Workshops that load machine tools and move parts between stations need a six-axis industrial robot arm that stands on the floor and swings a part from one side to the other. The work is dull and repetitive, and the parts are too heavy for a person to lift all day. The arm works indoors in dust and oily air, and its grease must stay off the parts.

When current fails, the arm must hold its pose with the load on. Someone at its foot must be able to free any joint by hand, but no single press may free one. An air line must reach the wrist for a gripper. The control cabinet is a separate product with six servo drives on 220 V three-phase, and its cables must unplug at the arm's foot.

This is a middle-priced machine. The maker is a machine builder with a machine shop and a fitting bench. The yearly number repays small moulds, but no dies for the large pieces.

| Need | Target or limit |
|---|---|
| Yearly number | 500 |
| Payload | 12 kg, centred up to 80 mm ahead of the tool face and 50 mm off its axis |
| Reach to the wrist centre | 1,626 mm |
| Turn about the foot | at least 300° |
| Speed, three main axes | at least 115°/s each |
| Speed, three wrist axes | at least 240°/s each |
| Repeatability at the tool face | ±0.2 mm |
| Tool face | ISO 9409-1-50-4-M6 |
| Foot | bolted to a steel floor plate, within 620 × 620 mm |
| Mass | at most 250 kg, for a small hoist |
| Overrun, three main axes | a mechanical limit is met within 5° of the working range |
| Air at the wrist | 8 mm hose, 6 bar |

# The design

**What the load asks of each axis**

I number the axes J1 to J6 from the floor. The worst static case is the arm stretched out level. I divide the reach into 195 mm from J1 to the shoulder, 655 mm of upper arm, and a forearm 770 mm long that lies 100 mm off J3: 195 + 655 + √(770² + 100²) = 1,626 mm. The tool face lies 148 mm beyond the wrist centre.

The payload alone loads J2 with 12 × 9.81 × 1.664 = 196 N m. I estimate the links beyond J2 at 67 kg, which adds about 420 N m, so J2 must hold about 620 N m. J3 must hold about 220. With the hand bent square, J4 and J5 each see 12 × 9.81 × √(0.228² + 0.05²) = 27.5 N m, and about 31 with the hand's own weight. J6 sees 12 × 9.81 × 0.05 = 6 N m.

A spring balancer would relieve J2, but it adds pivots and mass. A 2 kW motor of 6.4 N m through 145 to 1 gives 740 N m at 80% efficiency, so I leave the balancer out. J3 gets 3.2 N m through 126 to 1, or 320 N m. I choose bought cycloidal reducers for J1 to J4 because their own bearings carry the links and their backlash is small. J5 and J6 use strain wave units rated at 34 and 25 N m, which fit the small wrist. J4 is rated at 39 N m.

J1 carries no weight in torsion, only inertia. I estimate that at 105 kg m² stretched out, so the peak of 1,225 N m reaches 140°/s in about 0.2 s, leaving out the rotor's own inertia. Its tilting load matters more. With J2 also at its peak, part of which only speeds up its own rotor, I estimate 2,090 N m, against 2,450 for the reducer's bearings. If J2 stalls against the work they carry about 2,600, which only their 4,900 for an emergency stop allows.

**Cables through the first axis**

A motor on the J1 axis would be simplest, but it would fill the one place where cables can turn with the arm. I put it beside the axis. A 22-tooth pinion drives an 88-tooth gear on a hollow reducer: 4 × 36.75 = 147 to 1. A fixed steel sleeve closes the grease room, and a moulded liner inside it turns with the turret, so no cable rubs on steel. Twelve cables and the air hose fill 456 mm² of the liner's narrowest 45 mm bore, or 29%.

If the 250 mm along the axis takes all of the 170° each way, that is 680°/m. I specify cables for 900°/m and clamp them untwisted at mid-travel.

**Where the wrist motors go**

Motors on the wrist would drive J5 and J6 directly. Three of them weigh 5.7 kg, which at 770 mm puts 5.7 × 9.81 × 0.77 = 43 N m on J3, and they would make the wrist bulky. I hang them behind the elbow, where they lie close to J3. The forearm can then be a tube that tapers from 100 to 86 mm.

The price is a longer drive train. J4 is driven by a belt, 24 to 36 teeth, and a hollow unit of 49 to 1. J5 runs through a 25 mm tube inside that unit, and J6 through a 15 mm shaft inside the tube. Over a free length of about 0.47 m that shaft's first critical speed is π² × 0.00375 × 5,100 / 0.47² ≈ 850 rad/s, or 8,200 rpm. It runs at 3,333. Mitre gears turn both drives into the wrist, each set with a picked shim. The controller corrects the motion that J4 and J5 pass on to the axes beyond them.

**Castings for 500 a year**

Welded frames would need long fitting, and permanent dies are not repaid. Sand casting suits the hollow shapes. Base, base head and turret are ductile iron, which is stiff and cheap where mass does little harm. Upper arm, elbow, forearm, wrist and hand are A356, because iron there would weigh about 2.6 times as much and load J2 and J3. Every cast piece needs draft, and extra metal on its machined faces, mostly 2 to 3 mm. The turret's and elbow's large seats that centre gears are jig-ground to H7.

The upper arm is a closed box with 8 mm walls, on one side only. A fork would need a second bearing at each end and would get in the way of the forearm. The elbow brings the forearm back into the plane of J1. Carrier screws would crush the aluminium under their heads, so a hard 5 mm plate lies under them at J2 and J3.

Round pieces are turned, sheet covers and brackets are laser-cut, and small plastic and rubber pieces that repay a mould are moulded. Motors, reducers, mitre gears, belts, bearings and seals are bought.

**Stopping, holding and letting go**

Each motor has a spring-applied brake. By hand, the board in the base releases one only while its key and an enable key are both held. The 24 V for this comes from the cabinet. The cells in the base feed only the encoders, so with the cabinet dead no key would free a brake. A 24 V battery pack of 2 Ah therefore comes with the arm and is kept at its foot, since in the base it would take room from the cables. It plugs into the signal socket in place of the cabinet's cable and feeds only the release keys. Like that cable, it is bought apart and isn't in the model below. J2's brake draws 0.6 A and all six together 2.4 A, which the pack gives for 2 / 2.4 = 0.83 h, or 50 minutes.

J1 to J3 have steel pins and polyurethane buffers. At J1's peak the force is 1,225 / 0.174 = 7.0 kN, which acts 21 mm from the root of a 16 mm pin: 7,040 × 21 / 402 = 370 MPa, about half the yield of quenched and tempered steel. A run-in at full speed bends the pin, which is then renewed. I accept that, because a pin is cheaper than a casting. But the arm stretched out brings ½ × 105 × 2.44² = 313 J, and the rotor, which turns 147 times as fast, adds its own. A run-in at full speed and load must show that the bent pin still stops them; if not, it must grow together with the base's pin that it strikes, and so must both seats.

**Harness, assembly and service**

Four cables branch off to the turret's motors. The rest leave through a window in the turret and climb the arm in a conduit of 28 mm bore, which they fill to 47%. The blue air hose goes on along the forearm to the wrist.

The base is built on a stand that leaves its mouth open, because the J1 carrier is bolted from below. Turret, upper arm, elbow, roll housing and forearm follow. The wrist is built on the bench and slides in with both shafts. The rear motors come next, then the harness, and the base and the conduit clamps are closed round it.

The belts of J4 and J5 are laid on and checked through a hatch above the elbow. Every grease room has an inlet and an outlet plug. A lifting eye and two M12 threads take a three-leg sling.

**Check against the brief**

- Payload: met for the static load; fast cycles with full load are to be tested. J2 needs 620 of 740 N m, J3 220 of 320, J4 31 of 39, J5 31 of 34 and J6 6 of 25. J5 has the least in hand.
- Reach: met, 1,626 mm.
- Turn about the foot: met, 340° against 300°.
- Speeds: met by gearing, with 140, 130 and 135°/s on the main axes against 115, and 270, 270 and 400°/s on the wrist against 240. Five of the six motors then run above their rated 3,000 rpm, at up to 3,600, so heating in hard duty is to be tested.
- Repeatability: to be tested.
- Tool face: met. The hole circle, threads, pin hole, 31.5 mm recess and 63 mm outer register follow the standard. The flange is 100 mm across to cover the hand's 97 mm bore, and a plain front of that size would take only tools that centre in the recess. So the front is stepped down by 6 mm to the register, which leaves the rim behind it 8 mm thick, and 4 mm at the mastering slot.
- Foot: met, 504 × 554 mm within 620 × 620, with six M12 screws.
- Mass: met by estimate. My sum of the links comes to about 217 kg against 250. The first arm must be weighed.
- Overrun: met for where the limits lie, but whether J1's bent pin stops the arm is to be tested. The buffers are touched about 1.4° beyond the range at J1, and about 2° at J2 and J3. The strength of the J2 and J3 pins must still be worked out for a run-in at full speed. J4 to J6 have no hard stops and rely on the controller.
- Holding: to be tested. Every motor has a brake, and that of J2 must hold up to 620 / 145 = 4.3 N m. J4 to J6 are held through their belts, so a broken belt lets that axis go. That hazard stays open: the buyer must be asked whether he allows it, or those axes need brakes beyond their belts.
- Hand release: met for the supply, with 24 V from the cabinet or, when that fails too, from the battery pack at the signal socket. The pack must be kept charged. The board's circuit isn't in the model below, and must be checked to free nothing on one key alone. A freed J2 or J3 drops with its load, so the keys need a warning to sling the arm first, which isn't drawn yet.
- Air and unplugging at the foot: met, with an 8 mm hose, an air inlet and two sockets.
- Sealing against dust and grease: to be tested.
- Yearly number: the processes suit 500.
- Price: not costed.

The weakest point is the harness. In the base it flexes on a radius of about 45 mm, where such cables usually want 52 to 64. The conduit loops flex on about 57 mm, where 131 is usual. Both are misses: the loops must be widened, or cables and conduit found that allow these radii. Even then I treat the harness as a wearing part. How many swings it lasts must be tested, to set when it is renewed.

**Still open**

The model below doesn't have this yet:

- J1 pin and the base's pin that it strikes, proven by the run-in or made thicker: hold up the arm's release.
- Wider harness loops, or cables and conduit made for the drawn ones: hold it up too.
- J2 and J3 pins, worked out for a run-in at full speed or made thicker: hold it up too.
- The board's circuit, checked to free nothing on one key alone, and the warning at the keys: hold it up too.
- Brakes beyond the belts of J4 to J6, unless the buyer allows that hazard: his answer is needed before release.

design.py (build123d, millimetres) builds the pieces and their assembly, and ends with product, the parts list, where each made piece names the folder of its shop programs. Its other words: bodies: what moves as one, the first standing still; joins: how the copies of a body hold; joints: a tree, each at 0 in the pose drawn; couples: gears, screws, belts and cables; order: each copy with the way it comes from, and how far; show: about six seconds of the product at work; stands: false if it is held, hung or bolted down; mounted: what a wall, door or bench holds; yearly: how many are made in a year; spec: the ratings, loads, sizes and flows of such a product; drives: what moves each axis; tools: tool points with their payload; harnesses: wires and cables with their ends, holds and runs, cut to length; tolerances: datums, sizes and fits that matter, by piece. Part 1 of 5:

FILE: design.py
"""Six-axis industrial robot arm: 12 kg payload, 1626 mm reach."""

import math
from collections import namedtuple
from dataclasses import dataclass
from functools import cache

from build123d import *


# ---------------------------------------------------------------- axes and pose
SHOULDER_X, SHOULDER_Z = 195, 470
UPPER_ARM = 655  # J2 to J3
ELBOW_OFFSET = 100  # J3 to the forearm's axis
FOREARM = 770  # along that axis to the wrist centre
HAND = 148  # wrist centre to the tool face
BASE_TURN, ARM_ANGLE, FOREARM_ANGLE = 6, 142.5, 23
PAYLOAD = 12

# ---------------------------------------------------------------- general sizes
STOCK = 3  # left on cast faces for machining
SPOT = 2  # depth of spot faces
EDGE_BREAK = 0.3  # the mill breaks the cut edges of the large castings, and sheet pieces are tumbled; both are drawn square
DRAFT = 1.5  # cast inside corners that are drawn sharp get R3 from the pattern maker
SLIP = 0.04  # comes off spigots and sliding shafts: the mean play of H7/h7
WIDE_SLIP = 0.15  # the play of large milled registers, which centre no gear
TIGHT, SNUG = 0.015, 0.006  # grip on a bearing ring: the middle of m6 and N7, and of k5 for a thin ring on steel
BORE_UNDER = 0.005  # the middle of the band of that ring's bore, ISO 492
PIN_GRIP = 0.03  # holes for pressed dowels are reamed so much under size
PITCH = {3: 0.5, 4: 0.7, 5: 0.8, 6: 1, 8: 1.25, 10: 1.5, 12: 1.75, 16: 2, 20: 2.5}
CLEAR = {3: 3.4, 4: 4.5, 5: 5.5, 6: 6.6, 8: 9, 10: 11, 12: 13.5}
CAP_HEAD = {3: (5.5, 2.5), 4: (7, 3), 5: (8.5, 4), 6: (10, 5), 8: (13, 6), 10: (16, 8), 12: (18, 10)}  # ISO 4762: head, key
PLUG_D, PLUG_PITCH = 8, 1  # DIN 908 grease plugs
GASKET_T, GASKET_GAP = 1, 0.8  # flat gaskets, free and squeezed
GAUGE_D, SMALL_GAUGE = 8, 6  # the pins and the key by which the axes are mastered
CLOCK_D, CLOCK_L, CLOCK_IN = 4, 10, 6  # dowels that let a ring of screws go together one way only
ABOVE, BELOW = (Align.CENTER, Align.CENTER, Align.MIN), (Align.CENTER, Align.CENTER, Align.MAX)


# ---------------------------------------------------------------- work planes, named by the way they face
def up(z, x=0, y=0):
    return Plane((x, y, z), (1, 0, 0), (0, 0, 1))


def down(z, x=0, y=0):
    return Plane((x, y, z), (-1, 0, 0), (0, 0, -1))


def near(y, x=0, z=0):
    return Plane((x, y, z), (1, 0, 0), (0, -1, 0))


def far(y, x=0, z=0):
    return Plane((x, y, z), (-1, 0, 0), (0, 1, 0))


def front(x, y=0, z=0):
    return Plane((x, y, z), (0, 1, 0), (1, 0, 0))


def rear(x, y=0, z=0):
    return Plane((x, y, z), (0, -1, 0), (-1, 0, 0))


def outward(r, angle, z):
    return Plane((*polar(r, angle), z), (0, 0, 1), (*polar(1, angle), 0))


def on(plane, u, v):
    """A point of a work plane; opposite planes share their coordinates, so that one pattern serves both."""
    return plane.from_local_coords((-u if sum(plane.x_dir) < 0 else u, v, 0))


def places(plane, points=((0, 0),)):
    return [Plane(on(plane, u, v), plane.x_dir, plane.z_dir).location for u, v in points]


def polar(r, angle, u=0, v=0):
    return u + r * math.cos(math.radians(angle)), v + r * math.sin(math.radians(angle))


def bolt_circle(d, count, start=0):
    return [polar(d / 2, start + 360 * k / count) for k in range(count)]


def both_sides(*points):
    return [(side * u, v) for u, v in points for side in (-1, 1)]


def frame(u0, v0, u1, v1, r=0):
    return [(u0, v0, r), (u1, v0, r), (u1, v1, r), (u0, v1, r)]


def grid(u, v, across, along):
    return [(u + a * across / 2, v + b * along / 2) for a, b in ((-1, -1), (1, -1), (1, 1), (-1, 1))]


# ---------------------------------------------------------------- outlines of lines and arcs
Arc = namedtuple("Arc", "start end centre r")  # r is negative where the outline turns clockwise


def corner_arcs(corners):
    """The arcs of a polygon whose corners are (u, v) or (u, v, radius)."""
    points, arcs = [Vector(c[0], c[1]) for c in corners], []
    for k, corner in enumerate(corners):
        p, r = points[k], corner[2] if len(corner) > 2 else 0
        a, b = (p - points[k - 1]).normalized(), (points[(k + 1) % len(points)] - p).normalized()
        turn = math.atan2(a.cross(b).Z, a.dot(b))
        back, r = r * math.tan(abs(turn) / 2), math.copysign(r, turn)
        arcs.append(Arc(p - a * back, p + b * back, p - a * back + Vector(-a.Y, a.X) * r, r))
    return arcs


def tangent_arcs(circles):
    """The arcs of a band laid anticlockwise round circles (u, v, r); a negative r lies outside the band."""
    centres, normals = [Vector(u, v) for u, v, _ in circles], []
    for k, (_, _, r) in enumerate(circles):
        n = (k + 1) % len(circles)
        way = centres[n] - centres[k]
        angle = math.atan2(way.Y, way.X) - math.acos((r - circles[n][2]) / way.length)
        normals.append(Vector(math.cos(angle), math.sin(angle)))
    return [Arc(c + normals[k - 1] * r, c + normals[k] * r, c, r) for k, (c, (_, _, r)) in enumerate(zip(centres, circles))]


def arc_face(plane, arcs):
    edges = []
    for arc, following in zip(arcs, arcs[1:] + arcs[:1]):
        chord = arc.end - arc.start
        if chord.length > 1e-6:
            crown = arc.centre + Vector(chord.Y, -chord.X).normalized() * arc.r
            edges.append(Edge.make_three_point_arc(*(on(plane, p.X, p.Y) for p in (arc.start, crown, arc.end))))
        if (following.start - arc.end).length > 1e-6:
            edges.append(Edge.make_line(*(on(plane, p.X, p.Y) for p in (arc.end, following.start))))
    face = Face(Wire(edges))
    return face if face.normal_at().dot(plane.z_dir) > 0 else Face(Wire([e.reversed() for e in edges[::-1]]))


def outline(plane, corners):
    return arc_face(plane, corner_arcs(corners))


def band(plane, circles):
    return arc_face(plane, tangent_arcs(circles))


def spin(plane, section, mode=Mode.ADD):
    """Revolves a section of (radius, height, corner radius) about the plane's normal."""
    solid = Solid.revolve(outline(Plane.XZ, section), 360, Axis.Z)
    add(solid.moved(plane.location), mode=mode)


def turned_section(steps, edge=0.5):
    """(radius, z) round a section given anticlockwise as (diameter, z) or (diameter, z, chamfer); square outer corners are chamfered."""
    points, section = [Vector(s[0] / 2, s[1]) for s in steps], []
    for k, p in enumerate(points):
        a, b = p - points[k - 1], points[(k + 1) % len(points)] - p
        square = p.X > 0 and abs(a.dot(b)) < 1e-6 and a.cross(b).Z > 0
        size = steps[k][2] if len(steps[k]) > 2 else edge * (min(a.length, b.length) > 3.2 * edge)
        section += [p - a.normalized() * size, p + b.normalized() * size] if square and size else [p]
    return [(p.X, p.Y) for p in section]


def turn(steps, grooves=()):
    """A turned body along z, with outside grooves (diameter, z, width)."""
    revolve(outline(Plane.XZ, turned_section(steps)), Axis.Z)
    for d, z, width in grooves:
        revolve(outline(Plane.XZ, frame(d / 2, z, d, z + width)), Axis.Z, mode=Mode.SUBTRACT)


# ---------------------------------------------------------------- machined features
@dataclass
class Drilled:
    plane: Plane
    points: list
    d: float
    depth: float
    through: bool = True
    counterbore: tuple = None  # diameter, depth
    countersink: float = 0

    def cut(self):
        with Locations(*places(self.plane, self.points)):
            Cylinder(self.d / 2, self.depth, align=BELOW, mode=Mode.SUBTRACT)
            if self.counterbore:
                Cylinder(self.counterbore[0] / 2, self.counterbore[1], align=BELOW, mode=Mode.SUBTRACT)
            if self.countersink:
                Cone(0, self.countersink / 2, self.countersink / 2, align=BELOW, mode=Mode.SUBTRACT)

    def heads(self, lift=0):
        """Where the screws bear."""
        return places(self.plane.offset(lift - (self.counterbore[1] if self.counterbore else 0)), self.points)


@dataclass
class Reamed(Drilled):
    pilot = property(lambda self: round(self.d - (0.2 if self.d < 13 else 0.5), 1))
    run_on = property(lambda self: 2)

    def cut(self):
        super().cut()
        if not self.through:
            with Locations(*places(self.plane, self.points)):
                Cylinder(self.pilot / 2, self.depth + self.run_on, align=BELOW, mode=Mode.SUBTRACT)


@dataclass
class Tapped(Reamed):
    through: bool = False
    fine: float = 0
    pitch = property(lambda self: self.fine or PITCH[self.d])
    pilot = property(lambda self: round(self.d - self.pitch + 0.01, 1))
    run_on = property(lambda self: 2.5 * self.pitch)

    def threads(self):
        mouths = [on(self.plane, *p) for p in self.points]
        return [{"male": False, "d": self.d, "pitch": self.pitch, "from": list(p), "to": list(p - self.plane.z_dir * self.depth)} for p in mouths]


@dataclass
class Bored:
    """A round seat, depth below its plane and cleared for 'over' above it; with a lead-in chamfer it is a fit, bored to H7 up to 100."""
    plane: Plane
    d: float
    depth: float
    lead: float = 0
    over: float = 0

    def cut(self, mode=Mode.SUBTRACT):
        r = self.d / 2
        mouth = [(r, -self.lead), (r + self.lead, 0), (0, 0)] if self.lead else [(r, self.over), (0, self.over)]
        spin(self.plane, [(0, -self.depth), (r, -self.depth), *mouth], mode)


class Ground(Bored):
    """A larger seat that centres a gear: it is milled under size, and jig-ground to H7."""


@dataclass
class Spigot:
    """A round register that stands on its plane, which is faced out to the diameter 'reach'."""
    plane: Plane
    d: float
    height: float
    reach: float
    lead: float = 0.5

    def cut(self, mode=Mode.SUBTRACT):
        r = self.d / 2
        tip = [(r - self.lead, self.height), (r, self.height - self.lead)] if self.lead else [(r, self.height)]
        spin(self.plane, [(r, 0), (self.reach / 2, 0), (self.reach / 2, self.height), *tip], mode)


@dataclass
class Milled:
    """A pocket or face within an outline, from 'over' above its plane to depth below; count repeats it round the plane's normal."""
    plane: Plane
    corners: list
    depth: float = 0
    over: float = 0
    count: int = 1

    def cut(self, mode=Mode.SUBTRACT):
        floor, axis = outline(self.plane.offset(-self.depth), self.corners), Axis(self.plane.origin, self.plane.z_dir)
        floors = [floor.rotate(axis, 360 * k / self.count) for k in range(self.count)]
        extrude(floors, self.depth + self.over, dir=self.plane.z_dir, mode=mode)


class Grooved(Milled):
    """The grooves of a pulley, which one pass along their outline clears."""


@dataclass
class Faced(Milled):
    """An open face, with nothing round it that stands higher."""
    over: float = 6


def machine(cuts):
    for feature in cuts:
        feature.cut()


def clock_hole(plane, point, pressed):
    return Reamed(plane, [point], CLOCK_D - PIN_GRIP if pressed else CLOCK_D + 0.02, CLOCK_IN if pressed else CLOCK_L - CLOCK_IN + 0.5, through=False)


def gauge_slot(plane, r, depth, underneath=True):
    """Open outward from the radius r; the mastering key lies in two of them."""
    w = SMALL_GAUGE / 2
    return Milled(plane, frame(-w, -r - 16, w, -r, w) if underneath else frame(r, -w, r + 16, w, w), depth, over=1)


def grease_port(plane, point, depth):
    return Tapped(plane, [point], PLUG_D, depth, through=True, fine=PLUG_PITCH)


Key = namedtuple("Key", "width shaft_depth hub_depth")  # DIN 6885
KEY_2, KEY_3, KEY_5, KEY_6 = Key(2, 1.2, 1), Key(3, 1.8, 1.4), Key(5, 3, 2.3), Key(6, 3.5, 2.8)


def keyway(key, bore, z0, z1):
    """A hub's keyway, toward +x."""
    extrude(outline(up(z0), frame(0, -key.width / 2, bore / 2 + key.hub_depth, key.width / 2)), z1 - z0, mode=Mode.SUBTRACT)


def key_seat(key, d, z, length):
    """A shaft's key seat, toward +x, with its middle at z."""
    return Milled(front(d / 2, 0, z), frame(-key.width / 2, -length / 2, key.width / 2, length / 2, key.width / 2), key.shaft_depth)


def key_place(seat):
    return seat.plane.offset(-seat.depth).location


# ---------------------------------------------------------------- standard parts
def hexagon(plane, across_flats):
    return outline(plane, bolt_circle(across_flats / math.cos(math.radians(30)), 6))


@cache
def make_cap_screw(d, length):
    head, key = CAP_HEAD[d]
    with BuildPart() as screw:
        turn([(0, -length), (d, -length, 0.1 * d), (d, 0), (head, 0, 0), (head, d, 0.1 * d), (0, d)])
        extrude(hexagon(up(d), key), -0.55 * d, mode=Mode.SUBTRACT)
    return screw.part


@cache
def make_countersunk_screw(d, length):
    with BuildPart() as screw:
        turn([(0, -length), (d, -length, 0.1 * d), (d, -0.62 * d), (2.24 * d, 0), (0, 0)])
        extrude(hexagon(up(0), 2 * d / 3), -0.4 * d, mode=Mode.SUBTRACT)
    return screw.part


SET_SCREW, SET_SCREW_L = 4, 5


@cache
def make_set_screw(d=SET_SCREW, length=SET_SCREW_L):
    with BuildPart() as screw:
        turn([(0, -length), (d, -length), (d, 0, 0), (0, 0)])
        extrude(hexagon(up(0), d / 2), -0.4 * length, mode=Mode.SUBTRACT)
    return screw.part


def set_screw_hole(hub, bore, z):
    """A quarter turn from the keyway."""
    return Tapped(far(hub / 2, 0, z), [(0, 0)], SET_SCREW, (hub - bore) / 2 + 1, through=True)


def set_screw_place(hole):
    return hole.plane.offset(SET_SCREW_L + 1 - hole.depth).location


@cache
def make_dowel(d, length):
    with BuildPart() as pin:
        turn([(0, 0), (d, 0, 0.3), (d, length, 0.3), (0, length)])
    return pin.part


@cache
def make_spring_pin(d, length):
    with BuildPart() as pin:
        spin(up(0), [(0.3 * d, 0), (0.4 * d, 0), (d / 2, 0.5), (d / 2, length - 0.5), (0.4 * d, length), (0.3 * d, length)])
        extrude(outline(up(0), frame(0, -0.15, d, 0.15)), length, mode=Mode.SUBTRACT)
    return pin.part


@cache
def make_ring(bore, outside, width):
    """A washer, or one ring of a ball bearing."""
    with BuildPart() as ring:
        Cylinder(outside / 2, width, align=ABOVE)
        Hole(bore / 2)
    return ring.part


Bearing = namedtuple("Bearing", "bore inner outer od width")  # all have seals on both sides (2RS) and C3 play; two plain rings each
B688, B6801, B6805, B6806 = Bearing(8, 10.6, 11, 16, 5), Bearing(12, 14.9, 15.3, 21, 5), Bearing(25, 28.8, 29.2, 37, 7), Bearing(30, 33.8, 34.2, 42, 7)


BALL_D = 3.5


@cache
def make_raceway(bearing, inner):
    """A ring of a bearing that carries a preload: the row of balls is a rib on the outer ring."""
    with BuildPart() as ring:
        add(make_ring(bearing.bore - BORE_UNDER, bearing.inner, bearing.width) if inner else make_ring(bearing.outer, bearing.od, bearing.width))
        with Locations((0, 0, bearing.width / 2)):
            Torus((bearing.bore + bearing.od) / 4, BALL_D / 2 + 0.02 * inner, mode=Mode.SUBTRACT if inner else Mode.ADD)
    return ring.part


@cache
def make_key(key, length):
    with BuildPart() as bar:
        with BuildSketch():
            SlotOverall(length, key.width, rotation=90)
        extrude(amount=key.width)
    return bar.part


Circlip = namedtuple("Circlip", "groove slot thickness back lug gap")  # DIN 471
CLIP_8, CLIP_25 = Circlip(7.6, 0.9, 0.8, 1.5, 3.2, 1.8), Circlip(23.9, 1.3, 1.2, 3, 4.4, 4.2)


@cache
def make_circlip(clip):
    r = clip.groove / 2
    with BuildPart() as ring:
        with BuildSketch():
            with Locations((0, 0.2 * clip.back)):
                Circle(r + 0.8 * clip.back)
            with Locations(*both_sides(((clip.gap + clip.lug) / 2, -r - clip.lug / 4))):
                Circle(clip.lug / 2.2)
                Circle(clip.lug / 5, mode=Mode.SUBTRACT)
            Circle(r, mode=Mode.SUBTRACT)
            Rectangle(clip.gap, 3 * r, align=(Align.CENTER, Align.MAX), mode=Mode.SUBTRACT)
        extrude(amount=clip.thickness)
    return ring.part


Seal = namedtuple("Seal", "d od width")  # DIN 3760 A
SEAL_J1, SEAL_J2, SEAL_J3 = Seal(60, 80, 8), Seal(40, 62, 7), Seal(30, 47, 7)
SEAL_GRIP = 0.08
SEAL_PINION, SEAL_SMALL, SEAL_GAP = Seal(25, 35, 7), Seal(8, 14, 4), 1  # in the wrist each lies so far behind the bearing of a mitre gear


@cache
def make_shaft_seal(seal):
    r, h, w = seal.d / 2, (seal.od + SEAL_GRIP - seal.d) / 2, seal.width
    case = [(0.93, 0), (1, 0.1), (1, 0.9), (0.93, 1), (0.76, 1), (0.72, 0.95), (0.72, 0.28)]
    lip = [(0.3, 0.28), (0.3, 0.95), (0.23, 0.95), (0, 0.72), (0.2, 0.28), (0.22, 0)]
    with BuildPart() as ring:
        spin(up(0), [(r + a * h, b * w) for a, b in case] + [(r + a * w, b * w) for a, b in lip])
    return ring.part


def seal_seat(seal, bore, shoulder):
    """Steps from a through bore to the seal's seat behind a bearing's shoulder."""
    floor = shoulder + SEAL_GAP + seal.width
    return [(bore, floor, 0), (seal.od, floor), (seal.od, shoulder, 0.3)]


V_RING_W, V_RING_H = 8, 6.5  # type VL, as fitted: its free bore is 180, and it holds by its stretch


def make_v_ring(d):
    r = d / 2
    with BuildPart() as ring:
        spin(up(0), [(r, 2.5), (r + 5.5, 0), (r + V_RING_H, 0), (r + V_RING_H, 0.6), (r + 2, 2.8), (r + V_RING_H, 3.6), (r + V_RING_H, V_RING_W), (r, V_RING_W)])
    return ring.part


O_CORD, O_DEPTH, O_WIDTH = 2, 1.6, 2.65  # O-rings round spigots, and their grooves
FACE_CORD, FACE_DEPTH, FACE_WIDTH = 1.5, 1.2, 2  # O-rings between faces, and their seats


@cache
def make_o_ring(d):
    """For a spigot of diameter d."""
    with BuildPart() as ring:
        Torus((d - O_CORD) / 2, O_CORD / 2)
    return ring.part


def o_groove(d, z):
    return round(d - 2 * O_DEPTH, 1), z - O_WIDTH / 2, O_WIDTH


@cache
def make_face_ring(bore):
    with BuildPart() as ring:
        Torus((bore + FACE_CORD) / 2, FACE_CORD / 2)
    return ring.part


def ring_seat(plane, bore):
    return Bored(plane, bore + 2 * FACE_WIDTH, FACE_DEPTH)


def sealed_seat(plane, d, depth, kind=Bored):
    """A unit's seat, with an O-ring in its mouth."""
    return ring_seat(plane, d), kind(plane.offset(-FACE_DEPTH), d, depth - FACE_DEPTH, lead=0.5)


@cache
def make_grease_plug():
    with BuildPart() as plug:
        turn([(0, -8), (PLUG_D, -8), (PLUG_D, 0), (12, 0, 0), (12, 3), (0, 3)])
        extrude(hexagon(up(3), 4), -4, mode=Mode.SUBTRACT)
    return plug.part


EXTENSION_THREAD, EXTENSION_IN, EXTENSION_L, DRAIN_D = 10, 9, 22, 6.5


@cache
def make_drain_extension():
    with BuildPart() as pipe:
        extrude(hexagon(up(0), 13), EXTENSION_L)
        turn([(0, -EXTENSION_IN), (EXTENSION_THREAD, -EXTENSION_IN), (EXTENSION_THREAD, 0, 0), (0, 0)])
        Hole(DRAIN_D / 2)
        grease_port(up(EXTENSION_L), (0, 0), 10).cut()
    return pipe.part


CORE_PLUG_D, CORE_PLUG_HEAD, CORE_PLUG_L = 46, 50, 17


@cache
def make_core_plug():
    sleeve = CORE_PLUG_D / 2 - 1.2
    ribs = [p for z in (-14.8, -11.1, -7.4, -3.7) for p in frame(sleeve, z, CORE_PLUG_D / 2, z + 0.9)]  # sold for bores of 45 to 48; drawn as they lie folded
    with BuildPart() as plug:
        spin(up(0), [(0, 0), (sleeve - 1.6, 0), (sleeve - 1.6, -CORE_PLUG_L), (sleeve, -CORE_PLUG_L), *ribs, (sleeve, 0), (CORE_PLUG_HEAD / 2, 0), (CORE_PLUG_HEAD / 2, 5, 2), (0, 5)])
    return plug.part


P_CLIP_WALL, P_CLIP_TAB, P_CLIP_W, P_CLIP_HOLE = 2.5, 2, 15, 6.4  # DIN 3016; band and liner as one


def p_clip_eye(d):
    """The middle of the bundle, from the clip's screw; the bundle runs along y."""
    return Vector(d / 2 + 10, 0, d / 2 + P_CLIP_WALL)


def make_p_clip(d):
    eye = p_clip_eye(d)
    with BuildPart() as clip:
        with BuildSketch(Plane.XZ):
            with Locations((-8, 0)):
                Rectangle(eye.X + 8, P_CLIP_TAB, align=(Align.MIN, Align.MIN))
            with Locations((eye.X, eye.Z)):
                Circle(d / 2 + P_CLIP_WALL)
                Circle(d / 2, mode=Mode.SUBTRACT)
        extrude(amount=P_CLIP_W / 2, both=True)
        Cylinder(P_CLIP_HOLE / 2, P_CLIP_TAB, align=ABOVE, mode=Mode.SUBTRACT)
    return clip.part


HOSE_D, UNION_THREAD, UNION_OUT, UNION_IN = 8, 16, 14, 24


@cache
def make_air_union():
    with BuildPart() as union:
        turn([(0, -UNION_IN), (13, -UNION_IN), (13, 3 - UNION_IN), (UNION_THREAD, 3 - UNION_IN), (UNION_THREAD, UNION_OUT - 3), (13, UNION_OUT - 3), (13, UNION_OUT), (0, UNION_OUT)])
        extrude(hexagon(up(0), 19), 6)
        Hole(2.5)
    return union.part


@cache
def make_lock_nut(d, across_flats, height):
    with BuildPart() as nut:
        extrude(hexagon(up(0), across_flats), height)
        Hole(d / 2)
    return nut.part


@cache
def make_nylon_nut():
    with BuildPart() as nut:
        extrude(hexagon(up(0), 10), 5.2)
        turn([(0, 5), (9.4, 5), (9.4, 7, 0.7), (0, 7)])
        Hole(3)
    return nut.part


CONDUIT_D, CONDUIT_BORE = 37.5, 28  # the cables fill 47% of it
GLAND_THREAD, GLAND_BORE, GLAND_L, GLAND_IN = 40, 32, 28, 12


def make_conduit_gland():
    with BuildPart() as gland:
        turn([(GLAND_BORE, -GLAND_IN, 1.5), (GLAND_THREAD, -GLAND_IN), (GLAND_THREAD, 0), (58, 0), (58, 7, 2), (50, 7), (50, GLAND_L, 3), (CONDUIT_D, GLAND_L, 1.5), (CONDUIT_D, 2), (GLAND_BORE, 2)])
    return gland.part


Socket = namedtuple("Socket", "length holes cut contacts")  # heavy-duty bulkhead housings, with the holes and cut-outs of sizes 16B and 10B
SOCKET_16B, SOCKET_10B = Socket(93, (32, 103), (35, 86), (7, 11, 4, 7)), Socket(73, (32, 83), (35, 65), (5, 8, 6, 7))
SOCKET_W, SOCKET_FLANGE, INSERT_BACK = 43, 4, 10


@cache
def make_socket_housing(socket):
    with BuildPart() as housing:
        with BuildSketch():
            RectangleRounded(SOCKET_W, socket.length + 20, 4)
            with GridLocations(*socket.holes, 2, 2):
                Circle(CLEAR[4] / 2, mode=Mode.SUBTRACT)
        extrude(amount=SOCKET_FLANGE)
        with BuildSketch():
            RectangleRounded(SOCKET_W, socket.length, 5)
        extrude(amount=29)
        with Locations((0, 0, 16)), GridLocations(0, socket.length - 29, 1, 2):  # pins of the hood's levers, which make it 48 wide
            Cylinder(3, SOCKET_W + 5, rotation=(0, 90, 0))
        Box(*socket.cut, 60, mode=Mode.SUBTRACT)
    return housing.part


@cache
def make_socket_insert(socket):
    with BuildPart() as insert:
        Box(socket.cut[0] - 2, socket.cut[1] - 8, INSERT_BACK, align=BELOW)
        Box(*socket.cut, 22, align=ABOVE)
        with Locations((0, 0, 22)):
            with GridLocations(*socket.contacts):
                Hole(1.2, 8)
    return insert.part


STANDOFF_L = 25


@cache
def make_standoff():
    with BuildPart() as post:
        extrude(hexagon(up(0), 5.5), STANDOFF_L)
        with Locations((0, 0, 0), (0, 0, STANDOFF_L)):
            Hole(1.5, 8)
    return post.part


# ---------------------------------------------------------------- servo motors: face on z = 0, shaft up, sockets on the +y side
Plug = namedtuple("Plug", "d length thread")
PLUG_M23, PLUG_M12_POWER, PLUG_M12 = Plug(28, 64, 23), Plug(18, 46, 12), Plug(15, 40, 12)
PLUG_GRIP = 6
Motor = namedtuple("Motor", "frame length cap cap_d flange pilot pilot_h pcd screw shaft shaft_l key key_l plugs sockets lift mouth sideways")
MOTOR_130 = Motor(130, 305, 80, 90, 12, 110, 4, 145, 8, 22, 50, KEY_6, 36, (PLUG_M23, PLUG_M12), ((17, 205), (-17, 205)), 15.5, 22, False)
MOTOR_100 = Motor(100, 200, 20, 76, 12, 95, 3, 115, 8, 19, 45, KEY_6, 32, (PLUG_M23, PLUG_M12), ((0, 162), (0, 130)), 15.5, 22, True)
MOTOR_60 = Motor(60, 170, 3, 50, 7, 50, 3, 70, 5, 14, 30, KEY_5, 20, (PLUG_M12_POWER, PLUG_M12), ((14, 136), (-14, 136)), 11, 12, False)
AIR_GAP = 0.5


def motor_bolts(m):
    return bolt_circle(m.pcd, 4, 45)


def socket_mouths(m):
    """Power and encoder socket; each plane faces the way its plug comes out."""
    way = Vector(-1, 0, 0) if m.sideways else Vector(0, 0, 1)
    return [Plane(Vector(x, m.frame / 2 + m.lift, -back) + way * m.mouth, (0, 1, 0), way) for x, back in m.sockets]


def rotor_section(m, gap=0):
    """Encoder disc, brake disc and magnet pack on the shaft, from the rear."""
    body, r = m.length - m.cap, m.shaft / 2 + 2 + gap
    discs = [(0.25, 0.97, 0.95), (0.35, 0.8, 0.76), (0.29, 0.6, 0.15)]
    section = [(0, -round(0.98 * body) - gap), (r, -round(0.98 * body) - gap)]
    for size, start, end in discs:
        rim, z0, z1 = round(size * m.frame) + gap, -round(start * body) - gap, -round(end * body) + gap
        section += [(r, z0), (rim, z0), (rim, z1), (r, z1)]
    return section + [(r, m.pilot_h + 1), (0, m.pilot_h + 1)]


def shaft_thread(m):
    return Tapped(up(m.shaft_l), [(0, 0)], 6, 16)


@cache
def make_motor(m):
    body = m.length - m.cap
    with BuildPart() as motor:
        with BuildSketch():
            RectangleRounded(m.frame, m.frame, m.frame / 12)
            with Locations(*motor_bolts(m)):
                Circle(CLEAR[m.screw] / 2, mode=Mode.SUBTRACT)
        extrude(amount=-m.flange)
        with BuildSketch(up(-m.flange)):
            Rectangle(m.frame, m.frame)
            flute = m.frame - m.pcd / math.sqrt(2) + CAP_HEAD[m.screw][0] + 3
            with GridLocations(m.frame, m.frame, 2, 2):  # the corners are fluted for the screws
                RectangleRounded(flute, flute, m.screw, mode=Mode.SUBTRACT)
        extrude(amount=m.flange - body)
        with BuildSketch(*(up(-round(share * body)) for share in (0.14, 0.64, 0.88))):  # seams of stator, brake and encoder
            Rectangle(m.frame + 2, m.frame + 2)
            Rectangle(m.frame - 1.2, m.frame - 1.2, mode=Mode.SUBTRACT)
        extrude(amount=1, mode=Mode.SUBTRACT)
        spin(down(-body), [(0, 0), (m.cap_d / 2, 0), (m.cap_d / 2, m.cap, 2), (0, m.cap)])
        if m is MOTOR_130:  # lug on the end cap
            extrude(outline(up(2 - m.length), frame(-m.cap_d / 2 - 18, -14, 0, 14, 4)), 12)
        turn([(0, 0), (m.pilot - SLIP, 0, 0), (m.pilot - SLIP, m.pilot_h), (0, m.pilot_h)])
        for plug, mouth, (x, back) in zip(m.plugs, socket_mouths(m), m.sockets):
            with Locations(far(m.frame / 2 - 1, x, -back)):
                Box(plug.d, plug.d, m.lift + plug.d / 2 + 1, align=ABOVE)
            with Locations(mouth):
                Cylinder(plug.d / 2 - 0.5, m.mouth, align=BELOW)
                Cylinder(plug.thread / 2, PLUG_GRIP, align=ABOVE)
        spin(up(0), rotor_section(m, AIR_GAP), Mode.SUBTRACT)
    return motor.part


@cache
def make_rotor(m):
    with BuildPart() as rotor:
        spin(up(0), rotor_section(m))
        turn([(0, 0), (m.shaft, 0), (m.shaft, m.shaft_l), (0, m.shaft_l)])
        add(key_place(key_seat(m.key, m.shaft, m.shaft_l - 3 - m.key_l / 2, m.key_l)) * make_key(m.key, m.key_l))
        if m.frame > MOTOR_60.frame:
            shaft_thread(m).cut()
    return rotor.part


@cache
def make_motor_plug(plug):
    d, length, thread = plug
    with BuildPart() as shell:
        turn([(0, PLUG_GRIP + 0.5), (thread, PLUG_GRIP + 0.5), (thread, 0), (d, 0), (d, 0.35 * length), (d - 2, 0.35 * length), (d - 2, 0.7 * length), (d - 0.5, 0.7 * length), (d - 0.5, length, 2), (0, length)])
    return shell.part


# ---------------------------------------------------------------- cycloidal reducers: flange seat on z = 0, output up
def in_three_groups(r, *angles):
    return [polar(r, group + angle) for group in (60, 180, 300) for angle in angles]


Cycloid = namedtuple("Cycloid", "od flange bolts screw sunk body spigot top out_d out_z out_bolts bore cranks")
RV_J1 = Cycloid(250, 20, [p for p in bolt_circle(233, 16, 11.25) if p[1] < 110], 10, 0, 210, 8, 56, 170, 62, {12: bolt_circle(142, 12)}, 97, (128, 15, 12))
RV_J2 = Cycloid(254, 24, bolt_circle(234, 16), 8, 8, 212, 30, 41, 196, 48, {8: in_three_groups(88, -30, -18, -6, 6, 18, 30), 12: in_three_groups(67, -11.5, 11.5)}, 42, (138, 0, 24))
RV_J3 = Cycloid(159, 16, bolt_circle(145, 16, 11.25), 6, 6, 130, 16, 42, 105, 46, {8: in_three_groups(39, -25, 0, 25) + in_three_groups(23, -20, 20)}, 32, (74, 0, 12))
PIN_RING = (4, 24)  # the case's ring of pins lies between the carrier's two main bearings
O_RING_Z = 5  # from a flange to the O-ring in its spigot
InputGear = namedtuple("InputGear", "motor hub d beyond")
INPUT_J2, INPUT_J3 = InputGear(MOTOR_130, SEAL_J2.d, 26, 53), InputGear(MOTOR_100, SEAL_J3.d, 20, 16)
J1_INPUT_END, J1_INPUT_SPIGOT, J1_INPUT_BORE = 16, 70, 63
J1_INPUT_THREADS = Tapped(down(-J1_INPUT_END), bolt_circle(84, 6), 6, 14)


def case_holes(rv):
    return Drilled(up(rv.flange), rv.bolts, CLEAR[rv.screw], rv.flange, counterbore=(CAP_HEAD[rv.screw][0] + 1, rv.sunk) if rv.sunk else None)


def carrier_threads(rv):
    return [Tapped(up(rv.out_z), points, d, 2 * d) for d, points in rv.out_bolts.items()]


def crank_bores(rv):
    """Grease passes along the three crankshafts to the output face."""
    circle, start, d = rv.cranks
    return Drilled(up(rv.out_z), bolt_circle(circle, 3, start), d, rv.out_z + rv.spigot)


J1_CRANK_RING, J2_CRANK_RING, J3_CRANK_RING = (crank_bores(rv).d + 2 for rv in (RV_J1, RV_J2, RV_J3))


def rib(d, crest, play=0):
    z0, z1 = PIN_RING[0] - play, PIN_RING[1] + play
    return [(d, z0, 0), (crest, z0, 0), (crest, z1, 0), (d, z1, 0)]


def make_cycloid_case(rv):
    with BuildPart() as case:
        turn([(rv.out_d + 1, -rv.spigot), (rv.body - SLIP, -rv.spigot, 1), (rv.body - SLIP, 0), (rv.od, 0), (rv.od, rv.flange, 1), (rv.body, rv.flange), (rv.body, rv.top, 1), (rv.out_d + 1, rv.top),
              *rib(rv.out_d + 1, rv.out_d - 9)[::-1]], [o_groove(rv.body, -O_RING_Z)])
        case_holes(rv).cut()
    return case.part


def make_cycloid_carrier(rv):
    hollow = rv is RV_J1
    with BuildPart() as carrier:
        inside = [(rv.bore, rv.out_z), *rib(rv.bore, rv.bore + 8, 0.1)[::-1]] if hollow else [(0, rv.out_z), (0, rv.out_z - 3), (rv.bore, rv.out_z - 3)]
        turn([(rv.bore, 1 - rv.spigot), (rv.out_d - SLIP, 1 - rv.spigot), *rib(rv.out_d - SLIP, rv.out_d - 9.1, 0.1), (rv.out_d - SLIP, rv.out_z), *inside])
        machine([*carrier_threads(rv), crank_bores(rv)])
    return carrier.part


def make_cycloid_input_gear(gear):
    m = gear.motor
    start, end = m.pilot_h + 1, m.shaft_l + gear.beyond
    with BuildPart() as shaft:
        turn([(m.shaft, start), (gear.hub, start), (gear.hub, m.shaft_l + 4, 1.5), (gear.d, m.shaft_l + 4), (gear.d, end), (CLEAR[6], end, 0), (CLEAR[6], m.shaft_l + 0.5, 0), (m.shaft, m.shaft_l + 0.5)])
        keyway(m.key, m.shaft, start, m.shaft_l)
    return shaft.part


def make_cycloid_hollow_input():
    with BuildPart() as tube:
        turn([(J1_INPUT_BORE, -J1_INPUT_END - 6), (J1_INPUT_SPIGOT - SLIP, -J1_INPUT_END - 6), (J1_INPUT_SPIGOT - SLIP, -J1_INPUT_END), (RV_J1.bore - 1, -J1_INPUT_END),
              *rib(RV_J1.bore - 1, RV_J1.bore + 7.9), (RV_J1.bore - 1, RV_J1.top), (J1_INPUT_BORE, RV_J1.top)])
        J1_INPUT_THREADS.cut()
    return tube.part


# ---------------------------------------------------------------- gear teeth, pulleys and belts
PRESSURE = math.radians(20)


def half_tooth(module, teeth, r, backlash):
    """Half the angle that an involute tooth fills at radius r, in degrees."""
    pitch_r = module * teeth / 2
    roll = math.acos(min(1, pitch_r * math.cos(PRESSURE) / r))
    return math.degrees((math.pi * module / 2 - backlash) / (2 * pitch_r) + math.tan(PRESSURE) - PRESSURE - math.tan(roll) + roll)


def tooth_gap(module, teeth, backlash):
    """The face of one gap, centred on +x."""
    pitch_r = module * teeth / 2
    root, foot = pitch_r - 1.25 * module, max(pitch_r * math.cos(PRESSURE), pitch_r - module)
    flank = [polar(r, 180 / teeth - half_tooth(module, teeth, r, backlash)) for r in (foot, pitch_r, pitch_r + 1.15 * module)]
    knee, floor = (root + 0.2 * module, flank[0][1] - 0.03 * module), (root, flank[0][1] - 0.25 * module)
    edges = []
    for side in (1, -1):
        a, b, *rest = [(x, side * y) for x, y in (floor, knee, *flank)]
        edges += [Edge.make_line(a, b), Edge.make_line(b, rest[0]), Edge.make_three_point_arc(*rest)]
    return Face(Wire(edges + [Edge.make_line((x, y), (x, -y)) for x, y in (floor, flank[-1])]))


Spur = namedtuple("Spur", "module teeth z0 z1 backlash")


def cut_spur_teeth(gear):
    """Leaves a tooth on +x."""
    gap = tooth_gap(gear.module, gear.teeth, gear.backlash).moved(Pos(0, 0, gear.z0))
    extrude([gap.rotate(Axis.Z, (k + 0.5) * 360 / gear.teeth) for k in range(gear.teeth)], gear.z1 - gear.z0, dir=(0, 0, 1), mode=Mode.SUBTRACT)


Mitre = namedtuple("Mitre", "module teeth face bore hub mount")
MITRE_J5, MITRE_J6 = Mitre(1.5, 30, 8, 25, 38, 32), Mitre(1, 24, 5, 8, 16, 20)
MESH_SHIM = 0.5  # behind each gear; the fitter picks 0.1 to 1 in steps of 0.05, for 0.05 to 0.12 of backlash, and only then drills for the pin
LARGE_MOUNT, SMALL_MOUNT = (gear.mount + MESH_SHIM for gear in (MITRE_J5, MITRE_J6))
MITRE_PIN, MITRE_PIN_Z = 2.5, 16.5
MITRE_SET_SCREW = set_screw_hole(MITRE_J5.hub, MITRE_J5.bore, 28.5)
MITRE_KEY_L = 8
MITRE_KEY = key_seat(KEY_3, MITRE_J5.bore, 26.5, MITRE_KEY_L)
MITRE_PIN_HOLE = Drilled(front(MITRE_J6.bore / 2, 0, MITRE_PIN_Z), [(0, 0)], MITRE_PIN, MITRE_J6.bore)
SMALL_BORE = 12  # round the 8 mm shafts
SHAFT_TIP = 10  # from a mitre pair's apex to the end of its 8 mm shafts


@cache
def make_mitre_gear(gear):
    """The apex is the origin, the hub points up, and a gap lies on +x."""
    r, slant = gear.module * gear.teeth / 2, gear.module / math.sqrt(2)
    toe = 1 - gear.face / (r * math.sqrt(2))
    tip, heel = (r + slant, r - slant), (r - 1.8 * slant, r + 1.8 * slant)
    back = [(gear.hub / 2, gear.mount)] if gear is MITRE_J5 else [(gear.hub / 2, gear.mount - 1), (B688.inner / 2, gear.mount - 1), (B688.inner / 2, gear.mount)]
    back_cone = Plane((0, 0, 2 * r), (1, 0, -1), (1, 0, 1))
    gap = tooth_gap(gear.module, gear.teeth * math.sqrt(2), 0.07 * gear.module).outer_wire().moved(back_cone.location)
    cutter = Solid.make_loft([gap.scale(f, about=(0, 0, 0)) for f in (toe - 0.08, 1.05)], ruled=True)
    with BuildPart() as wheel:
        spin(up(0), [(gear.bore / 2, toe * heel[1]), (toe * heel[0], toe * heel[1]), (toe * tip[0], toe * tip[1]), tip, heel, (gear.hub / 2, heel[1] + 1), *back, (gear.bore / 2, gear.mount)])
        with PolarLocations(0, gear.teeth):
            add(cutter, mode=Mode.SUBTRACT)
        if gear is MITRE_J5:
            keyway(KEY_3, gear.bore, 0, gear.mount)
            MITRE_SET_SCREW.cut()
        else:
            with Locations(front(0, 0, MITRE_PIN_Z)):
                Hole(MITRE_PIN / 2)
    return wheel.part


BELT_PITCH, BELT_W, BELT_BACK, BELT_LAND = 5, 9, 1.17, 0.57  # HTD 5M
GROOVE_R, GROOVE_DEPTH, GROOVE_FLARE, GROOVE_TIP = 1.6, 2.2, 7, 0.55  # the 5M groove: root radius, depth, angle of its flanks, tip radius
PULLEY_W, PULLEY_RIM = 11, 1.5
Belt = namedtuple("Belt", "teeth driven driver")
BELT_J4, BELT_J5, BELT_J6 = Belt(65, 36, 24), Belt(59, 24, 24), Belt(54, 22, 22)


def pitch_radius(teeth):
    return teeth * BELT_PITCH / (2 * math.pi)


def pulley_d(teeth):
    return round(2 * (pitch_radius(teeth) - BELT_LAND), 2)


def belt_centres(belt):
    free = BELT_PITCH * (belt.teeth - (belt.driven + belt.driver) / 2)
    return (free + math.sqrt(free**2 - 8 * (pitch_radius(belt.driven) - pitch_radius(belt.driver)) ** 2)) / 4


def pulley_grooves(plane, teeth, width=PULLEY_W):
    """Each flank turns by the tip radius into a line that leaves the rim."""
    r, flare = pulley_d(teeth) / 2, math.radians(GROOVE_FLARE)
    apex = r - GROOVE_DEPTH + GROOVE_R - GROOVE_R / math.sin(flare)
    angle = GROOVE_FLARE - math.degrees(math.asin(apex * math.sin(flare) / r))
    tip = polar(r, angle)
    wing = polar(2.5, angle + 85, *tip)
    side = [(r + 4, wing[1]), wing, (*tip, GROOVE_TIP)]
    return Grooved(plane, [(apex, 0, GROOVE_R), *((u, -v, *rest) for u, v, *rest in side[::-1]), *side], width, count=teeth)


def make_belt(belt):
    """The driven pulley is at the origin and the driver on +x; an idler presses on the back of the J6 belt."""
    def loop(h):
        centres, idler = (CROSS_X, [(*IDLER_AT, h - BELT_BACK - B6801.od / 2)]) if belt is BELT_J6 else (belt_centres(belt), [])
        return [(0, 0, pitch_radius(belt.driven) + h), (centres, 0, pitch_radius(belt.driver) + h), *idler]

    arcs = tangent_arcs(loop(-BELT_LAND - 0.5))
    runs = [(arc.end, following.start - arc.end) for arc, following in zip(arcs, arcs[1:] + arcs[:1])]
    teeth = [start + run.normalized() * (BELT_PITCH * k) for start, run in runs for k in range(2, int(run.length / BELT_PITCH) - 1)]
    with BuildPart() as strip:
        extrude(band(up(0), loop(BELT_BACK)), BELT_W / 2, both=True)
        extrude(band(up(0), loop(-BELT_LAND)), BELT_W / 2, both=True, mode=Mode.SUBTRACT)
        with Locations(*teeth):  # teeth on the free runs only
            Cylinder(1.5, BELT_W)
    return strip.part


# ---------------------------------------------------------------- wrist reducers: flange seat on z = 0, output up
Unit = namedtuple("Unit", "od flange pcd count screw body depth out_z out_d out_pcd out_count out_screw out_thread shaft sunk")
RV_J4 = Unit(125, 24, 115, 16, 4, 106, 21.5, 27, 94, 76, 12, 6, 13, 35, 8)
WAVE_20 = Unit(95, 8, 84, 12, 3, 74, 16, 16, 62, 46, 8, 4, 8.5, 28, 0)  # strain wave, J5 and J6
UNIT_PROUD, UNIT_REGISTER = 3, 2  # the output stands out of its housing, and enters its link
J4_INPUT_END, J4_INPUT_D, J4_INPUT_BORE = 27.5, 42, 29
J4_INPUT_THREADS = Tapped(down(-J4_INPUT_END), bolt_circle(35.5, 6), 3, 4.5, through=True)
J4_PORTS = [grease_port(front(RV_J4.od / 2 - 1, 0, RV_J4.flange / 2), (0, 0), 16),  # inlet by the main bearing, on the far side, and outlet behind the gears, underneath
            Tapped(near(1 - RV_J4.body / 2, 0, -12), [(0, 0)], EXTENSION_THREAD, 36, through=True, fine=1)]


def unit_holes(unit):
    return Drilled(up(unit.flange), bolt_circle(unit.pcd, unit.count, 180 / unit.count), CLEAR[unit.screw], unit.flange, counterbore=(CAP_HEAD[unit.screw][0] + 0.5, unit.sunk) if unit.sunk else None)


def unit_threads(unit):
    return Tapped(up(unit.out_z), bolt_circle(unit.out_pcd, unit.out_count, 180 / unit.out_count), unit.out_screw, unit.out_thread)


def make_unit_housing(unit):
    top = unit.out_z - UNIT_PROUD
    with BuildPart() as case:
        turn([(unit.shaft + 1, -unit.depth), (unit.body - SLIP, -unit.depth, 0.8), (unit.body - SLIP, 0), (unit.od, 0), (unit.od, unit.flange), (unit.body, unit.flange), (unit.body, top),
              (unit.out_d + 1, top), (unit.out_d + 1, 2), (unit.shaft + 1, 2)])
        unit_holes(unit).cut()
    return case.part


def make_unit_output(unit):
    with BuildPart() as disc:
        turn([(unit.shaft + 1, 2.3), (unit.out_d - SLIP, 2.3), (unit.out_d - SLIP, unit.out_z), (unit.shaft + 1, unit.out_z)])
        unit_threads(unit).cut()
    return disc.part


def make_j4_reducer_case():
    unit = RV_J4
    with BuildPart() as case:
        turn([(unit.shaft + 1, -unit.depth), (unit.body - SLIP, -unit.depth, 0.8), (unit.body - SLIP, 0), (unit.od, 0), (unit.od, unit.flange), (unit.out_d + 1, unit.flange), (unit.out_d + 1, 2), (unit.shaft + 1, 2)])
        machine([unit_holes(unit), *J4_PORTS, *(Bored(port.plane, 16, 0, over=2) for port in J4_PORTS), *ROLL_TAB])
    return case.part


def make_j4_reducer_input():
    with BuildPart() as shaft:
        turn([(J4_INPUT_BORE, -J4_INPUT_END), (J4_INPUT_D - SLIP, -J4_INPUT_END), (J4_INPUT_D - SLIP, -RV_J4.depth - 0.4), (RV_J4.shaft, -RV_J4.depth - 0.4), (RV_J4.shaft, RV_J4.out_z + 1), (J4_INPUT_BORE, RV_J4.out_z + 1)])
        J4_INPUT_THREADS.cut()
    return shaft.part


def make_j5_wave_generator():
    """Measured from the wrist centre; the hollow end carries a mitre gear outside and a bearing inside."""
    start, end = SMALL_MOUNT, J5_SEAT + WAVE_20.out_z - 1
    with BuildPart() as shaft:
        turn([(BONDED_SEAT, start), (MITRE_J5.bore, start), (MITRE_J5.bore, LARGE_MOUNT), (WAVE_20.shaft, LARGE_MOUNT), (WAVE_20.shaft, end), (SMALL_BORE, end),
              *seal_seat(SEAL_SMALL, SMALL_BORE, start + B688.width), (BONDED_SEAT, start + B688.width)])
        MITRE_KEY.cut()
    return shaft.part


def make_j6_wave_generator():
    """Measured from the apex of its mitre gear."""
    seat = J6_SEAT - CROSS_X
    with BuildPart() as shaft:
        turn([(0, SHAFT_TIP), (MITRE_J6.bore, SHAFT_TIP), (MITRE_J6.bore, SMALL_MOUNT), (12, SMALL_MOUNT, 0), (12, seat - WAVE_20.depth), (WAVE_20.shaft, seat - WAVE_20.depth), (WAVE_20.shaft, seat + 14), (0, seat + 14)])
        MITRE_PIN_HOLE.cut()
    return shaft.part


# ---------------------------------------------------------------- stops and conduit clamps
Stop = namedtuple("Stop", "thread body body_l root foot length flats")  # the neck tapers from its root to the buffer's foot
STOP_D, STOP_LIP_L, STOP_RELIEF, STOP_BLEND = 20, 2, 4, 1.5
BUFFER_D, BUFFER_L, SHORT_BUFFER_L = 36, 30, 14
BEAD_D, BEAD_L = 18.5, 2.5  # a buffer's bead snaps into a groove under the pin's tip
J1_STOP_R, J2_STOP_R, J3_STOP_R = 174, 150, 100
J1_PIN_D, J1_PIN_SEAT, J1_PIN_OUT = 16, 20, 57  # its shank sits in a bore, so that the thread takes no bending


def buffer_stop(thread, body, body_l, root, foot, buffer_l, flats):
    return Stop(thread, body, body_l, root, foot, foot + buffer_l + STOP_LIP_L, flats)


J1_PIN = Stop(12, J1_PIN_D, J1_PIN_SEAT + J1_PIN_OUT, 0, 0, J1_PIN_SEAT + J1_PIN_OUT, 13)
BASE_PIN, J2_PIN, J3_PIN = buffer_stop(16, 34, 6, 26, 28, BUFFER_L, 30), buffer_stop(20, 32, 8, 23, 8, BUFFER_L, 27), buffer_stop(16, 28, 3, 23, 3, SHORT_BUFFER_L, 17)


def stop_thread_l(stop):
    return 1.5 * stop.thread


def stop_pin_steps(stop):
    end = -stop_thread_l(stop)
    neck = [(stop.root, stop.body_l), (STOP_D, stop.foot + STOP_BLEND), (STOP_D, stop.length, 1)] if stop.root else []
    return [(0, end), (stop.thread, end, 0.7 * PITCH[stop.thread]), (stop.thread, 0), (stop.body, 0), (stop.body, stop.body_l), *neck, (0, stop.length)]


def stop_pin_grooves(stop):
    relief = (round(stop.thread - 1.5 * PITCH[stop.thread], 1), -STOP_RELIEF, STOP_RELIEF)
    return [relief, (BEAD_D, stop.length - STOP_LIP_L - BEAD_L, BEAD_L)] if stop.root else [relief]


def stop_pin_flats(stop):
    top = stop.length if stop.flats < STOP_D else stop.body_l
    return Milled(up(top), frame(stop.flats / 2, -20, stop.flats / 2 + 20, 20), min(8, top - SPOT), count=2)


def stop_threads(stop, plane, points, through=0):
    return Tapped(plane, points, stop.thread, through or stop_thread_l(stop) + 2, through=bool(through))


@cache
def stop_pin(stop):
    with BuildPart() as pin:
        turn(stop_pin_steps(stop), stop_pin_grooves(stop))
        stop_pin_flats(stop).cut()
    return pin.part


def make_j1_stop_pin():
    return stop_pin(J1_PIN)


def make_base_stop_pin():
    return stop_pin(BASE_PIN)


def make_j2_stop_pin():
    return stop_pin(J2_PIN)


def make_j3_stop_pin():
    return stop_pin(J3_PIN)


@cache
def buffer(length):
    bore, rim, lean = STOP_D / 2, BUFFER_D / 2, length / 100
    with BuildPart() as sleeve:
        spin(up(0), [(bore + STOP_BLEND + lean, 0), (rim, 0), (rim, 2.5), (rim - 2 * lean, length, 1.5), (BEAD_D / 2, length), (BEAD_D / 2, length - BEAD_L), (bore, length - BEAD_L), (bore + lean, STOP_BLEND)])
    return sleeve.part


def make_buffer():
    return buffer(BUFFER_L)


def make_j3_buffer():
    return buffer(SHORT_BUFFER_L)


CLAMP_H, CLAMP_W, CLAMP_SPAN, CLAMP_WALL, CLAMP_BOSS = 26, 24, 66, 3.5, 15
CLAMP_SCREWS = both_sides((CLAMP_SPAN / 2, 0))
CLAMP_RIB = 1.2  # enters a corrugation of the conduit

@cache
def make_clamp_half():
    """Two alike close round the conduit, which runs along y; they meet on z = 0."""
    bore, end = CONDUIT_D / 2, CLAMP_W / 2
    shell, rib = bore + CLAMP_WALL, CLAMP_H - 0.5
    with BuildPart() as clamp:
        spin(near(0), [(0, -end), (shell, 0.6 - end), (shell, -8), (rib, -7.5), (rib, -5.5), (shell, -5), (shell, 5), (rib, 5.5), (rib, 7.5), (shell, 8), (shell, end - 0.6), (0, end)])
        split(bisect_by=Plane.XY)
        extrude(outline(up(0), frame(-CLAMP_SPAN / 2, -2, CLAMP_SPAN / 2, 2)), CLAMP_H - 6, taper=1)
        with Locations(*CLAMP_SCREWS):
            Cone(CLAMP_BOSS / 2, CLAMP_BOSS / 2 - 0.6, CLAMP_H, align=ABOVE)
            Cone(CLEAR[6] / 2 + 0.5, CLEAR[6] / 2, CLAMP_H, align=ABOVE, mode=Mode.SUBTRACT)
        spin(near(0), [(0, -CLAMP_W), (bore, -CLAMP_W), (bore, -0.8), (bore - CLAMP_RIB, -0.5), (bore - CLAMP_RIB, 0.5), (bore, 0.8), (bore, CLAMP_W), (0, CLAMP_W)], Mode.SUBTRACT)
    return clamp.part


# ---------------------------------------------------------------- base: its front faces -y
RIM_R, RIM_H, BELL_R, NECK_R, BASE_H = 252, 20, 202, 149, 220
LOBE_Y, LOBE_R = 205, 72
BOX_W, BOX_Y, BOX_H = 121, 215, 200  # connector box: half width, face, top
HEAD_SPIGOT, HEAD_BOLTS = 250, bolt_circle(276, 16)
ANCHORS = Drilled(up(RIM_H - SPOT), [polar(234, side * angle - 90) for angle in (51, 117, 129) for side in (1, -1)], CLEAR[12] + 0.5, RIM_H - SPOT)
PLATE_Z, PLATE_W, PLATE_H = 111, 234, 164
PLATE_BOLTS = both_sides((110, -45), (110, 45), (55, -75), (55, 75))
PLATE_WINDOW = frame(-103, -68, 103, 68, 10)
STOP_BOSS = 28
BASE_STOP = stop_threads(BASE_PIN, up(BOX_H - SPOT), [(0, J1_STOP_R)], STOP_BOSS - SPOT)
J1_GAUGE_R, J1_MASTER = 170, 30  # a pin through the turret's lug enters the base at this angle of J1
BASE_GAUGE = Reamed(up(BOX_H - SPOT), [polar(J1_GAUGE_R, 90 + J1_MASTER)], GAUGE_D, 10, through=False)
FLOOR_T, FLOOR_SUNK, FLOOR_R, FLOOR_W = 4, 4.5, 210, 126  # the cover in the base's mouth, on which the cable loop glides
FLOOR_BOLTS = [polar(FLOOR_R - 9, angle) for angle in range(150, 391, 48)] + both_sides((70, FLOOR_R - 3))
FLOOR_DRAINS, FLOOR_DRAIN_W = both_sides((98, 182)), 10  # slots in the cover lead into channels under the rim, behind
J1_CRANKS = [(-x, y) for x, y in crank_bores(RV_J1).points]
DRAIN_ANGLE, DRAIN_Z, DRAIN_PAD = 180 - RV_J1.cranks[1], 191, HEAD_SPIGOT / 2  # the old grease of J1 leaves under one crank, and through the base's wall
BASE_DRAIN_HOLE = Drilled(outward(NECK_R + 3, DRAIN_ANGLE, DRAIN_Z), [(0, 0)], 20, 30)  # closed round the extension with sealant
BASE_CUTS = [
    Faced(down(0), frame(-290, -290, 290, 290)),
    Faced(up(BASE_H), frame(-165, -165, 165, 165)),
    Bored(up(BASE_H), HEAD_SPIGOT, 24, lead=1),
    *[Bored(up(RIM_H - SPOT, *p), 24, 0, over=3) for p in ANCHORS.points],
    Bored(up(BOX_H - SPOT, 0, J1_STOP_R), BASE_PIN.body + 8, 0, over=3),
    Bored(up(BOX_H - SPOT, *BASE_GAUGE.points[0]), 16, 0, over=3),
    Bored(down(0), 2 * FLOOR_R + 1, FLOOR_SUNK),
    Milled(down(0), frame(-FLOOR_W - 0.5, 100, FLOOR_W + 0.5, FLOOR_R + 6.5, 10), FLOOR_SUNK),
    *[Milled(down(0), frame(x - FLOOR_DRAIN_W / 2 - 1, FLOOR_R - 5, x + FLOOR_DRAIN_W / 2 + 1, RIM_R + 5, 5), FLOOR_SUNK) for x, _ in FLOOR_DRAINS],
    Tapped(down(FLOOR_SUNK), FLOOR_BOLTS, 4, 9),
    Tapped(up(BASE_H), HEAD_BOLTS, 10, 18),
    Drilled(down(0), ANCHORS.points, ANCHORS.d, ANCHORS.depth),
    Reamed(down(0), [(0, -RIM_R), (0, RIM_R)], 8, RIM_H),  # for the floor plate's locating pins
    BASE_STOP, BASE_GAUGE,
    Milled(far(BOX_Y), frame(-150, RIM_H + 7, 150, 230), over=8),
    Milled(far(BOX_Y, 0, PLATE_Z), PLATE_WINDOW, 20),
    Tapped(far(BOX_Y, 0, PLATE_Z), PLATE_BOLTS, 5, 10),
]


@cache
def base_skin():
    with BuildPart() as base:
        extrude(band(up(-STOCK), [(0, 0, RIM_R), (0, LOBE_Y, LOBE_R), (0, 0, RIM_R), (0, -LOBE_Y, LOBE_R)]), RIM_H + STOCK, taper=DRAFT)
        fillet(base.edges().group_by(Axis.Z)[-1], 4)
        spin(up(0), [(0, 10), (BELL_R + 8, 10), (BELL_R + 8, RIM_H), (BELL_R + 1, RIM_H, 5), (BELL_R - 1, 52, 16), (NECK_R + 13, 74, 48), (NECK_R + 6, 150, 300), (NECK_R + 0.5, 200, 200), (NECK_R, BASE_H + STOCK), (0, BASE_H + STOCK)])
        with BuildPart() as box:
            extrude(outline(up(10), frame(-BOX_W - 3, 60, BOX_W + 3, BOX_Y + 6, 10)), BOX_H - 10, taper=1.1)
            fillet(box.edges().group_by(Axis.Z)[-1], 5)
        fillet(base.edges(Select.NEW), 3)
    return base.part


@cache
def base_cores():
    with BuildPart() as core:
        spin(up(0), [(0, -30), (190, -30), (193, -STOCK), (191, 46, 8), (153, 68, 56), (146, 150, 300), (142, 184, 8), (122, 198), (122, BASE_H + STOCK), (120, 245), (0, 245)])
        with BuildPart() as box:
            extrude(outline(up(-STOCK), frame(-BOX_W + 7, 40, BOX_W - 7, BOX_Y - 15, 12)), BOX_H - 7, taper=1.1)
            fillet(box.edges().group_by(Axis.Z)[-1], 5)
            extrude(box.faces().sort_by(Axis.Z)[0], 27, taper=5)
            with Locations((0, J1_STOP_R, BOX_H)):  # boss under the stop
                Cone(17, 21, STOP_BOSS, align=BELOW, mode=Mode.SUBTRACT)
            with Locations(up(BOX_H, *BASE_GAUGE.points[0])):
                Cone(9, 12, 20, align=BELOW, mode=Mode.SUBTRACT)
    return [core.part]


def make_base():
    with BuildPart() as base:
        add(base_skin())
        add(base_cores(), mode=Mode.SUBTRACT)
        machine([*BASE_CUTS, BASE_DRAIN_HOLE])
    return base.part


TURRET_Z = 262  # underside of the turret, and seat of the J1 reducer
GEAR_ROOF, DECK_TOP = 314, 333
HEAD_R, HEAD_TOP, HEAD_NOTCH, HEAD_BOTTOM = 149, 259, 240, 182
HEAD_FLOOR = TURRET_Z - RV_J1.out_z
HEAD_HOLES = Drilled(up(HEAD_NOTCH), HEAD_BOLTS, CLEAR[10], HEAD_NOTCH - BASE_H)
J1_CARRIER_HOLES = Drilled(down(HEAD_BOTTOM), RV_J1.out_bolts[12], CLEAR[12], HEAD_FLOOR - HEAD_BOTTOM)
SLEEVE_BOLTS, J1_CARRIER_RING = bolt_circle(78, 4, 45), 100
BASE_EARTH = Tapped(down(HEAD_BOTTOM), [(-45, 85)], 5, 9)  # a pad of 14 round it is masked and stays bare
GUTTER_Z, GUTTER_R = 223, 116  # a V-ring on the reducer's case runs on this ledge; what comes in under the turret leaves by two holes behind
DRAIN_THREAD = Tapped(outward(DRAIN_PAD, DRAIN_ANGLE, DRAIN_Z), [(0, 0)], EXTENSION_THREAD, 11, fine=1)
HEAD_DRILLINGS = [DRAIN_THREAD, Drilled(DRAIN_THREAD.plane, [(0, 0)], DRAIN_D, DRAIN_PAD - RV_J1.cranks[0] / 2, through=False),
                  *[Drilled(outward(HEAD_R + 1, 90 + side * 56.25, GUTTER_Z + 2), [(0, 0)], 5, HEAD_R + 1.5 - GUTTER_R, through=False) for side in (-1, 1)]]
J1_RING_SEATS = [ring_seat(up(HEAD_FLOOR, *p), J1_CRANK_RING) for p in J1_CRANKS]
